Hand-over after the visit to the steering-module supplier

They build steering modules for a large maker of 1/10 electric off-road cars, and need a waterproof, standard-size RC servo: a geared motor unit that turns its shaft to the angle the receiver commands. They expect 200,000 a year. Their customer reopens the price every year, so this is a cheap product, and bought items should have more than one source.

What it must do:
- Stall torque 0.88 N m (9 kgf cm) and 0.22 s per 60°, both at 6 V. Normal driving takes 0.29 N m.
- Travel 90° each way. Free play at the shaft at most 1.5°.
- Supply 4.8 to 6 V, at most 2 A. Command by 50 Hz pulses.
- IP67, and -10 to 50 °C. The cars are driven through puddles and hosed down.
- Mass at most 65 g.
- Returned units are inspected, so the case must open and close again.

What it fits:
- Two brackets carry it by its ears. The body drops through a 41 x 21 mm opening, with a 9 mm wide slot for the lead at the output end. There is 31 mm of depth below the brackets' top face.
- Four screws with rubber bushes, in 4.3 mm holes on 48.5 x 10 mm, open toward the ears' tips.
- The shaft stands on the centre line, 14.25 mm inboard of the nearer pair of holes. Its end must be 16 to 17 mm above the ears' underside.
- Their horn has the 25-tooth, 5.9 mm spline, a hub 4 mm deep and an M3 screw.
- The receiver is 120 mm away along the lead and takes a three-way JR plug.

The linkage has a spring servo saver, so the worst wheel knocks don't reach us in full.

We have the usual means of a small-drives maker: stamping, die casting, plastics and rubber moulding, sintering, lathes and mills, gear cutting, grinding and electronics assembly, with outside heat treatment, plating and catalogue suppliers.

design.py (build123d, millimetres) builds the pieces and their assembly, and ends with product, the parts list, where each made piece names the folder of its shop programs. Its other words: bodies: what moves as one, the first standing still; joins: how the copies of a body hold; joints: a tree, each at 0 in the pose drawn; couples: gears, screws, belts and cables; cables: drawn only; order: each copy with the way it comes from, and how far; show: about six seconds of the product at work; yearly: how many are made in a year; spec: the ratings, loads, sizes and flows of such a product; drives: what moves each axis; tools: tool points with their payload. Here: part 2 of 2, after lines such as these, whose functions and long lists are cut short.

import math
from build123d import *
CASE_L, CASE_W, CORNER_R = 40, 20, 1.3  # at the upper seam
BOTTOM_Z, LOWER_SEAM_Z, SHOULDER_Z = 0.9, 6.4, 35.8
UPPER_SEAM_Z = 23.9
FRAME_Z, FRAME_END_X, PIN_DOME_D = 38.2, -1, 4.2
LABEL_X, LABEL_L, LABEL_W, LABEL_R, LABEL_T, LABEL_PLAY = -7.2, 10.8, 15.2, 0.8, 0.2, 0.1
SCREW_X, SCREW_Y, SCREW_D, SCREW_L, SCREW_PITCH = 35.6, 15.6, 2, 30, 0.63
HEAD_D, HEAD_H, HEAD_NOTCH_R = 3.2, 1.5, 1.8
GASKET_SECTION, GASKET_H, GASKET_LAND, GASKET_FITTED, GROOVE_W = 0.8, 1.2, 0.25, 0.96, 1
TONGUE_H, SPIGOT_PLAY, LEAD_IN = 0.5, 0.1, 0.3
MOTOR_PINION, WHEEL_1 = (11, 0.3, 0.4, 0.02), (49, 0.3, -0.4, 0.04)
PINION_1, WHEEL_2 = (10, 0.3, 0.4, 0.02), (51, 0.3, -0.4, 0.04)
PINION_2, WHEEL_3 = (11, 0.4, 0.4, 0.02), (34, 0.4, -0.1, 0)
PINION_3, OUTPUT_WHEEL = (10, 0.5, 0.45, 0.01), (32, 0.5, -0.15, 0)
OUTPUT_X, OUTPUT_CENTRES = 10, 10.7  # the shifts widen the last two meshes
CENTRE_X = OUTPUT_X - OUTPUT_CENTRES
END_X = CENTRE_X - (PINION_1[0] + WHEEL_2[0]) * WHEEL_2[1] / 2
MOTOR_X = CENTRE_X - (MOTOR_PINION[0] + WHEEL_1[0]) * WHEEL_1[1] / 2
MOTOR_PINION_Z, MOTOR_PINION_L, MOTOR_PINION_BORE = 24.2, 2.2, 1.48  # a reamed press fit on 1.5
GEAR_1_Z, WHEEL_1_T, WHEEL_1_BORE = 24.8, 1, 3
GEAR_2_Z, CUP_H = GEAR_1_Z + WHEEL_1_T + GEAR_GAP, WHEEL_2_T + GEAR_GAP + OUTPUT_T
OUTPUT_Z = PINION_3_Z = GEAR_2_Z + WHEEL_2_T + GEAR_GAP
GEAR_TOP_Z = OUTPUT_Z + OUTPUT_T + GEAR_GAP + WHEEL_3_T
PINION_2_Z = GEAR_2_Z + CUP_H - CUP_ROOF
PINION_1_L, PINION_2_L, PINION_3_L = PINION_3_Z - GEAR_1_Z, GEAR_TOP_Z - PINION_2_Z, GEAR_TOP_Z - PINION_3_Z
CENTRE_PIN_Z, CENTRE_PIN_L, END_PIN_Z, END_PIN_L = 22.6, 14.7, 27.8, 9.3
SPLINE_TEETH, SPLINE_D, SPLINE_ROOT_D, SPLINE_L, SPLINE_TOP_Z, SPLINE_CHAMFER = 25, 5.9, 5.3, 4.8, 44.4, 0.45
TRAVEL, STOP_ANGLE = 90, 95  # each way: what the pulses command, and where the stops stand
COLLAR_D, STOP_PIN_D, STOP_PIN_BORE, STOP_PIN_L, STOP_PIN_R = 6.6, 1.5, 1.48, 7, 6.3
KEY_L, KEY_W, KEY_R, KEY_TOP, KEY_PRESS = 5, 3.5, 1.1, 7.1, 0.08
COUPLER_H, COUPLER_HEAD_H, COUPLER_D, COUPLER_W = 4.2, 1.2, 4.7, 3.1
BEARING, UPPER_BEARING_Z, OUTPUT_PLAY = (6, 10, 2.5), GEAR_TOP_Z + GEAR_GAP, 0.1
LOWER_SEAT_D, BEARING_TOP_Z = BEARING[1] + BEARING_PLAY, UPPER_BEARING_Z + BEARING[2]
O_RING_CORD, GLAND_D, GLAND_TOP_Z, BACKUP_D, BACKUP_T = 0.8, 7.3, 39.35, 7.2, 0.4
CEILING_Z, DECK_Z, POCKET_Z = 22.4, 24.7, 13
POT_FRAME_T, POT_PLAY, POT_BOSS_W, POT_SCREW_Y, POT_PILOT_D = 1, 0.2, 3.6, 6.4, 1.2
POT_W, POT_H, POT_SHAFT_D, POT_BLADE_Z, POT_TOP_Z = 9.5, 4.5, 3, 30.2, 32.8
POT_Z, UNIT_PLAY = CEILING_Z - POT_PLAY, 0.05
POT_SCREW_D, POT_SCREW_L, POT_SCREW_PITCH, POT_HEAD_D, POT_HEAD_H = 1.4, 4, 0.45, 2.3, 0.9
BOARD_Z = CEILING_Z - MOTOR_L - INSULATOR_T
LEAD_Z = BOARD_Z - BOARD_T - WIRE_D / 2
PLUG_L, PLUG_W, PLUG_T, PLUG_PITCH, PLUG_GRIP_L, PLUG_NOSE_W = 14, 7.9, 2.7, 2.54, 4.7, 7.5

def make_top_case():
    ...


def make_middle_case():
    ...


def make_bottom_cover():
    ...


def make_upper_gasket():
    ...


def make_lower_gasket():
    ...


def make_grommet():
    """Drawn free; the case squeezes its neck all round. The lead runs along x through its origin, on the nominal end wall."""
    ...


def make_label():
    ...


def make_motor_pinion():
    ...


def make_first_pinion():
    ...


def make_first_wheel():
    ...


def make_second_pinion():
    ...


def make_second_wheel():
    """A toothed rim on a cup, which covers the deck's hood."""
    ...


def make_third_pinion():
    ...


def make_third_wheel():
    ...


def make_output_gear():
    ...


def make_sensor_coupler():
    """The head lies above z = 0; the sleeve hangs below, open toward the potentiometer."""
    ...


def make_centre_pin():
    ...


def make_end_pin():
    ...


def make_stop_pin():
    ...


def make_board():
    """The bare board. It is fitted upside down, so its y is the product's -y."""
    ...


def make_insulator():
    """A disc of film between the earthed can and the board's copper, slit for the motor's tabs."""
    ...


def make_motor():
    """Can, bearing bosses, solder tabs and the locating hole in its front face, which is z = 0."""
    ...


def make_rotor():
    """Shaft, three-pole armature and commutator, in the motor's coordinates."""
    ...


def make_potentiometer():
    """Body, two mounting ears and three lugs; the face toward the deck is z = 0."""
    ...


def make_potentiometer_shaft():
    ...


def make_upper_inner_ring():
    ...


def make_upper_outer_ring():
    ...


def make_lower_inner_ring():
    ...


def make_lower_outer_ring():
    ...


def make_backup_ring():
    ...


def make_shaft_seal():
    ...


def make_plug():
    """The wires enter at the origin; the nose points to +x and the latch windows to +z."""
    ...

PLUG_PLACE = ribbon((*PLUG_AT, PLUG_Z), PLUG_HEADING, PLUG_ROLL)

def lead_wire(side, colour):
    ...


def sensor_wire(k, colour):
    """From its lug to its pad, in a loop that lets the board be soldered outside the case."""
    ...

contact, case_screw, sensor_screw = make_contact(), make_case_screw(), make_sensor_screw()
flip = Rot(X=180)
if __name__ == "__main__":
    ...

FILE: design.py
    assembly = Compound(children=[
        Location() * make_middle_case(),  # Middle case-1
        Location() * make_top_case(),  # Top case-1
        Location() * make_bottom_cover(),  # Bottom cover-1
        Pos(Z=UPPER_SEAM_Z - GASKET_FITTED / 2) * make_upper_gasket(),  # Upper gasket-1
        Pos(Z=LOWER_SEAM_Z + TONGUE_H + GASKET_FITTED / 2) * make_lower_gasket(),  # Lower gasket-1
        Pos(CASE_L / 2, 0, LEAD_Z) * make_grommet(),  # Grommet-1
        Pos(LABEL_X, 0, FRAME_Z - LABEL_T) * make_label(),  # Label-1
        *[place * Pos(Z=HEAD_H) * flip * case_screw for place in GridLocations(SCREW_X, SCREW_Y, 2, 2)],  # Case screw
        Pos(MOTOR_X, 0, CEILING_Z) * make_motor(),  # Motor-1
        Pos(MOTOR_X, 0, CEILING_Z) * make_rotor(),  # Rotor-1
        Pos(MOTOR_X, 0, MOTOR_PINION_Z + MOTOR_PINION_L) * flip * make_motor_pinion(),  # Motor pinion-1
        Pos(CENTRE_X, 0, CENTRE_PIN_Z) * make_centre_pin(),  # Centre pin-1
        Pos(END_X, 0, END_PIN_Z) * make_end_pin(),  # End pin-1
        Pos(CENTRE_X, 0, GEAR_1_Z) * make_first_wheel(),  # First wheel-1
        Pos(CENTRE_X, 0, GEAR_1_Z) * make_first_pinion(),  # First pinion-1
        Pos(END_X, 0, GEAR_2_Z) * Rot(Z=180 / WHEEL_2[0]) * make_second_wheel(),  # Second wheel-1
        Pos(END_X, 0, PINION_2_Z) * make_second_pinion(),  # Second pinion-1
        Pos(CENTRE_X, 0, GEAR_TOP_Z) * Rot(Z=180 / WHEEL_3[0]) * flip * make_third_wheel(),  # Third wheel-1
        Pos(CENTRE_X, 0, GEAR_TOP_Z) * Rot(Z=180 / PINION_3[0]) * flip * make_third_pinion(),  # Third pinion-1
        Pos(OUTPUT_X, 0, OUTPUT_Z) * make_output_gear(),  # Output gear-1
        Pos(OUTPUT_X, 0, OUTPUT_Z + KEY_TOP - COUPLER_HEAD_H) * make_sensor_coupler(),  # Sensor coupler-1
        Pos(OUTPUT_X + STOP_PIN_R, 0, GEAR_TOP_Z - STOP_PIN_L) * make_stop_pin(),  # Stop pin-1
        Pos(OUTPUT_X, 0, OUTPUT_Z) * make_lower_inner_ring(),  # Lower inner ring-1
        Pos(OUTPUT_X, 0, OUTPUT_Z) * make_lower_outer_ring(),  # Lower outer ring-1
        Pos(OUTPUT_X, 0, UPPER_BEARING_Z) * make_upper_inner_ring(),  # Upper inner ring-1
        Pos(OUTPUT_X, 0, UPPER_BEARING_Z) * make_upper_outer_ring(),  # Upper outer ring-1
        Pos(OUTPUT_X, 0, BEARING_TOP_Z) * make_backup_ring(),  # Backup ring-1
        Pos(OUTPUT_X, 0, BEARING_TOP_Z + BACKUP_T + O_RING_CORD / 2) * make_shaft_seal(),  # Shaft seal-1
        Pos(OUTPUT_X, 0, POT_Z) * make_potentiometer(),  # Potentiometer-1
        Pos(OUTPUT_X, 0, POT_Z) * make_potentiometer_shaft(),  # Potentiometer shaft-1
        *[Pos(OUTPUT_X, y, POT_Z - POT_H) * flip * sensor_screw for y in (-POT_SCREW_Y, POT_SCREW_Y)],  # Sensor screw
        Pos(MOTOR_X, 0, BOARD_Z) * make_insulator(),  # Insulator-1
        Pos(Z=BOARD_Z) * flip * make_board(),  # Board-1
        PLUG_PLACE * make_plug(),  # Plug-1
        *[PLUG_PLACE * Pos(Y=side * PLUG_PITCH) * contact for side in (-1, 0, 1)],  # Contact
    ])

MOTOR = "DC motor 17 x 17, 6 V 1.5 A stall, 11000 rpm, 6.5 mNm"
POTENTIOMETER = "rotary potentiometer 5k linear, 9.5 mm square, 220 degrees"
PLUG = "JR servo plug, 3 ways at 2.54, with crimp contacts, 3 A"
MR106 = "ball bearing MR106 6x10x2.5"  # static rating 218 N
STALL_TORQUE = 0.88  # N m at 6 V
ABOVE, BELOW = [0, 0, 1], [0, 0, -1]


def made(folder, material, finish):
    return {"folder": folder, "material": material, "finish": finish}


def forming_screw(name, d, length, pitch, grams):
    return {"bought": name, "material": "stainless steel 304", "finish": "stainless steel", "grams": grams,
            "threads": [{"male": True, "d": d, "pitch": -pitch, "from": [0, 0, 0], "to": [0, 0, -length]}]}


def hinge(name, x, z, **more):
    return {"name": name, "type": "hinge", "on": "case", "moves": name, "at": [x, 0, z], "axis": [0, 0, 1], **more}


def put(copies, way=None, travel=None):
    return {"put": copies, "from": way, "travel": travel} if way else {"put": copies}


product = {
    "name": "Waterproof RC servo, 9 kg class",
    "yearly": 200000,
    "pieces": {
        "Top case": made("top_case", "PA6-GF30", "#303032 plastic"),
        "Middle case": made("middle_case", "PA6-GF30", "#303032 plastic"),
        "Bottom cover": made("bottom_cover", "PA6-GF30", "#303032 plastic"),
        "Upper gasket": made("upper_gasket", "rubber NBR", "black rubber"),
        "Lower gasket": made("lower_gasket", "rubber NBR", "black rubber"),
        "Grommet": made("grommet", "rubber NBR", "black rubber"),
        "Label": made("label", "PET", "#a9abae plastic"),
        "Insulator": made("insulator", "PET", "white plastic"),
        "Sensor coupler": made("sensor_coupler", "acetal (POM)", "white plastic"),
        "Motor pinion": made("motor_pinion", "brass C360", "brass"),
        "First wheel": made("first_wheel", "brass C260", "brass"),  # half-hard, like all the brass
        "First pinion": made("first_pinion", "alloy steel 42CrMo4", "blackened steel"),  # cut as sold, at 30 HRC
        "Second wheel": made("second_wheel", "brass C360", "brass"),
        "Second pinion": made("second_pinion", "alloy steel 42CrMo4", "blackened steel"),
        "Third wheel": made("third_wheel", "brass C260", "brass"),
        "Third pinion": made("third_pinion", "alloy steel 42CrMo4", "blackened steel"),
        "Output gear": made("output_gear", "brass C360", "brass"),
        "Centre pin": made("centre_pin", "stainless steel 420", "stainless steel"),
        "End pin": made("end_pin", "stainless steel 420", "stainless steel"),
        "Board": made("board", "FR4", "green plastic"),
        "Stop pin": {"bought": "hardened dowel pin 1.5 x 7", "material": "steel", "finish": "steel", "grams": 0.1},
        "Shaft seal": {"bought": "ORING 6x0.8", "material": "rubber NBR"},
        "Backup ring": {"bought": "PTFE back-up ring 6 x 7.2 x 0.4", "material": "PTFE", "finish": "white plastic", "grams": 0.01},
        "Case screw": forming_screw("thread-forming pan head screw 2 x 30, cross recess, stainless A2", SCREW_D, SCREW_L, SCREW_PITCH, 0.7),
        "Sensor screw": forming_screw("thread-forming pan head screw 1.4 x 4, cross recess, stainless A2", POT_SCREW_D, POT_SCREW_L, POT_SCREW_PITCH, 0.07),
        "Motor": {"bought": MOTOR, "material": "steel", "finish": "zinc steel", "grams": 13},
        "Rotor": {"bought": MOTOR, "material": "steel", "finish": "copper", "grams": 5},
        "Potentiometer": {"bought": POTENTIOMETER, "material": "plastic", "finish": "black plastic", "grams": 1},
        "Potentiometer shaft": {"bought": POTENTIOMETER, "material": "brass", "finish": "brass", "grams": 0.7},
        "Upper inner ring": {"bought": MR106, "material": "steel", "finish": "steel", "grams": 0.2},
        "Upper outer ring": {"bought": MR106, "material": "steel", "finish": "steel", "grams": 0.35},
        "Lower inner ring": {"bought": MR106, "material": "steel", "finish": "steel", "grams": 0.2},
        "Lower outer ring": {"bought": MR106, "material": "steel", "finish": "steel", "grams": 0.35},
        "Plug": {"bought": PLUG, "material": "PA6", "finish": "black plastic", "grams": 0.2},
        "Contact": {"bought": PLUG, "material": "brass", "finish": "nickel", "grams": 0.08},
    },
    # The gears, pins and O-ring are greased and the board is varnished; grease and varnish aren't drawn
    # One ring of each bearing is a close slip fit on the output gear, and is listed as turning with it
    "bodies": {
        "case": ["Middle case-1"],
        "output": ["Output gear-1", "Stop pin-1", "Sensor coupler-1", "Potentiometer shaft-1", "Upper inner ring-1", "Backup ring-1", "Lower outer ring-1"],
        "gear 3": ["Third wheel-1", "Third pinion-1"],
        "gear 2": ["Second wheel-1", "Second pinion-1"],
        "gear 1": ["First wheel-1", "First pinion-1"],
        "rotor": ["Rotor-1", "Motor pinion-1"],
    },
    "joins": [
        ["Motor pinion-1", "Rotor-1", "press"],
        ["First pinion-1", "First wheel-1", "press"],
        ["Second pinion-1", "Second wheel-1", "press"],
        ["Third pinion-1", "Third wheel-1", "press"],
        ["Stop pin-1", "Output gear-1", "press"],
        ["Sensor coupler-1", "Output gear-1", "press"],
        ["Potentiometer shaft-1", "Sensor coupler-1", "press"],
        ["Centre pin-1", "Middle case-1", "press"],
        ["End pin-1", "Middle case-1", "press"],
        ["Upper outer ring-1", "Top case-1", "press"],
        ["Lower inner ring-1", "Middle case-1", "press"],
        ["Motor-1", "Middle case-1", "glue"],
        ["Board-1", "Motor-1", "solder"],
        ["Label-1", "Top case-1", "glue"],  # self-adhesive
    ],
    "joints": [
        hinge("output", OUTPUT_X, UPPER_BEARING_Z, range=[-TRAVEL, TRAVEL]),  # the stop pin meets the top case only at STOP_ANGLE
        hinge("gear 3", CENTRE_X, PINION_3_Z + PINION_3_L / 2),
        hinge("gear 2", END_X, PINION_2_Z + PINION_2_L / 2),
        hinge("gear 1", CENTRE_X, GEAR_1_Z + PINION_1_L / 2),
        hinge("rotor", MOTOR_X, CEILING_Z),
    ],
    "couples": [
        {"follows": "gear 3", "drive": "output", "ratio": -OUTPUT_WHEEL[0] / PINION_3[0], "between": ["Third pinion-1", "Output gear-1"]},
        {"follows": "gear 2", "drive": "gear 3", "ratio": -WHEEL_3[0] / PINION_2[0], "between": ["Second pinion-1", "Third wheel-1"]},
        {"follows": "gear 1", "drive": "gear 2", "ratio": -WHEEL_2[0] / PINION_1[0], "between": ["First pinion-1", "Second wheel-1"]},
        {"follows": "rotor", "drive": "gear 1", "ratio": -WHEEL_1[0] / MOTOR_PINION[0], "between": ["Motor pinion-1", "First wheel-1"]},
    ],
    # 6.5 mN m x 225 x 0.6 at stall (1.14 N m at best, at 0.78), a third of it running; 11000 rpm / 225, less the gears' drag, is 0.22 s for 60 degrees.
    "drives": [{"joint": "output", "by": ["Motor-1", "Rotor-1"], "rated": 0.29, "peak": STALL_TORQUE, "speed": 270, "brake": False}],
    # The payload is what the running torque lifts on a 20 mm horn. It comes without a horn, so the point is the spline's end
    "tools": [{"on": "Output gear-1", "at": [OUTPUT_X, 0, SPLINE_TOP_Z], "payload_kg": 1.5}],
    # One rail: 4.8 to 6 V from the receiver, 1.5 A at stall, by the red (plus) and brown (ground) wires, 22 AWG, to J1.
    # Command: 1 to 2 ms pulses at 50 Hz, by the orange wire to J1 and the servo chip U1.
    # Motor: H-bridge Q1 to Q4; its tabs are soldered into the board at M1, and its can is earthed there.
    # Potentiometer: fed by U1's regulator and read by U1, through three wires at RV1.
    # It has no brake, fan, fuse or stop button: the receiver's switch cuts the supply.
    # The lead's wires are bonded into one flat cable, and their bared ends bend up through J1's holes
    "cables": [
        lead_wire(1, "#ff9a2e"), lead_wire(0, "#e0281c"), lead_wire(-1, "#6e2a20"),
        sensor_wire(0, "#6e2a20"), sensor_wire(1, "#2050c0"), sensor_wire(2, "#e0281c"),
    ],
    # Plug and grommet are on the lead, and the wires on the board, before the board goes in
    "order": [
        *[{"group": name, "steps": [put([f"{place} wheel-1"]), put([f"{place} pinion-1"], way, 8)]}
          for name, place, way in (("gear 1", "First", ABOVE), ("gear 2", "Second", ABOVE), ("gear 3", "Third", BELOW))],
        {"group": "motor", "steps": [put(["Motor-1", "Rotor-1"]), put(["Motor pinion-1"], ABOVE, 5)]},
        {"group": "output", "steps": [put(["Output gear-1"]), put(["Stop pin-1"], ABOVE, 18), put(["Sensor coupler-1"], BELOW, 10)]},
        put(["Middle case-1"]),
        put(["Centre pin-1", "End pin-1"], ABOVE, 15),
        put(["Potentiometer-1", "Potentiometer shaft-1"], BELOW, 30),
        put(["Sensor screw-1", "Sensor screw-2"], BELOW, 20),
        put(["@motor"], BELOW, 25),
        put(["Insulator-1"], BELOW, 6),
        put(["Board-1"], BELOW, 16),
        put(["@gear 1"], ABOVE, 15),
        put(["Lower inner ring-1", "Lower outer ring-1"], ABOVE, 10),
        put(["@gear 2"], ABOVE, 12),
        put(["@output"], ABOVE, 12),
        put(["@gear 3"], ABOVE, 18),
        put(["Upper inner ring-1", "Upper outer ring-1"], ABOVE, 12),
        put(["Backup ring-1"], ABOVE, 10),
        put(["Shaft seal-1"], ABOVE, 10),  # still free, its bore passes the spline without touching
        put(["Upper gasket-1"], ABOVE, 24),
        put(["Top case-1"], ABOVE, 22),
        put(["Lower gasket-1"], BELOW, 6),
        put(["Grommet-1"], BELOW, 6),
        put(["Bottom cover-1"], BELOW, 8),
        put([f"Case screw-{k}" for k in range(1, 5)], BELOW, 32),
        put(["Label-1"], ABOVE, 8),
        put(["Plug-1", "Contact-1", "Contact-2", "Contact-3"], ABOVE, 10),
    ],
    "show": [{"move": {"output": angle}, "seconds": seconds}
             for angle, seconds in ((45, 0.6), (-45, 0.9), (TRAVEL, 1.3), (-TRAVEL, 2), (0, 1.2))],
    "spec": {
        "grams": 58, "volts": 6, "watts": 9,
        "ip": 67,
        "mates": [["Output gear-1", "M3"]],
        "loads": [{"joint": "output", "newton_metres": STALL_TORQUE}],
    },
}
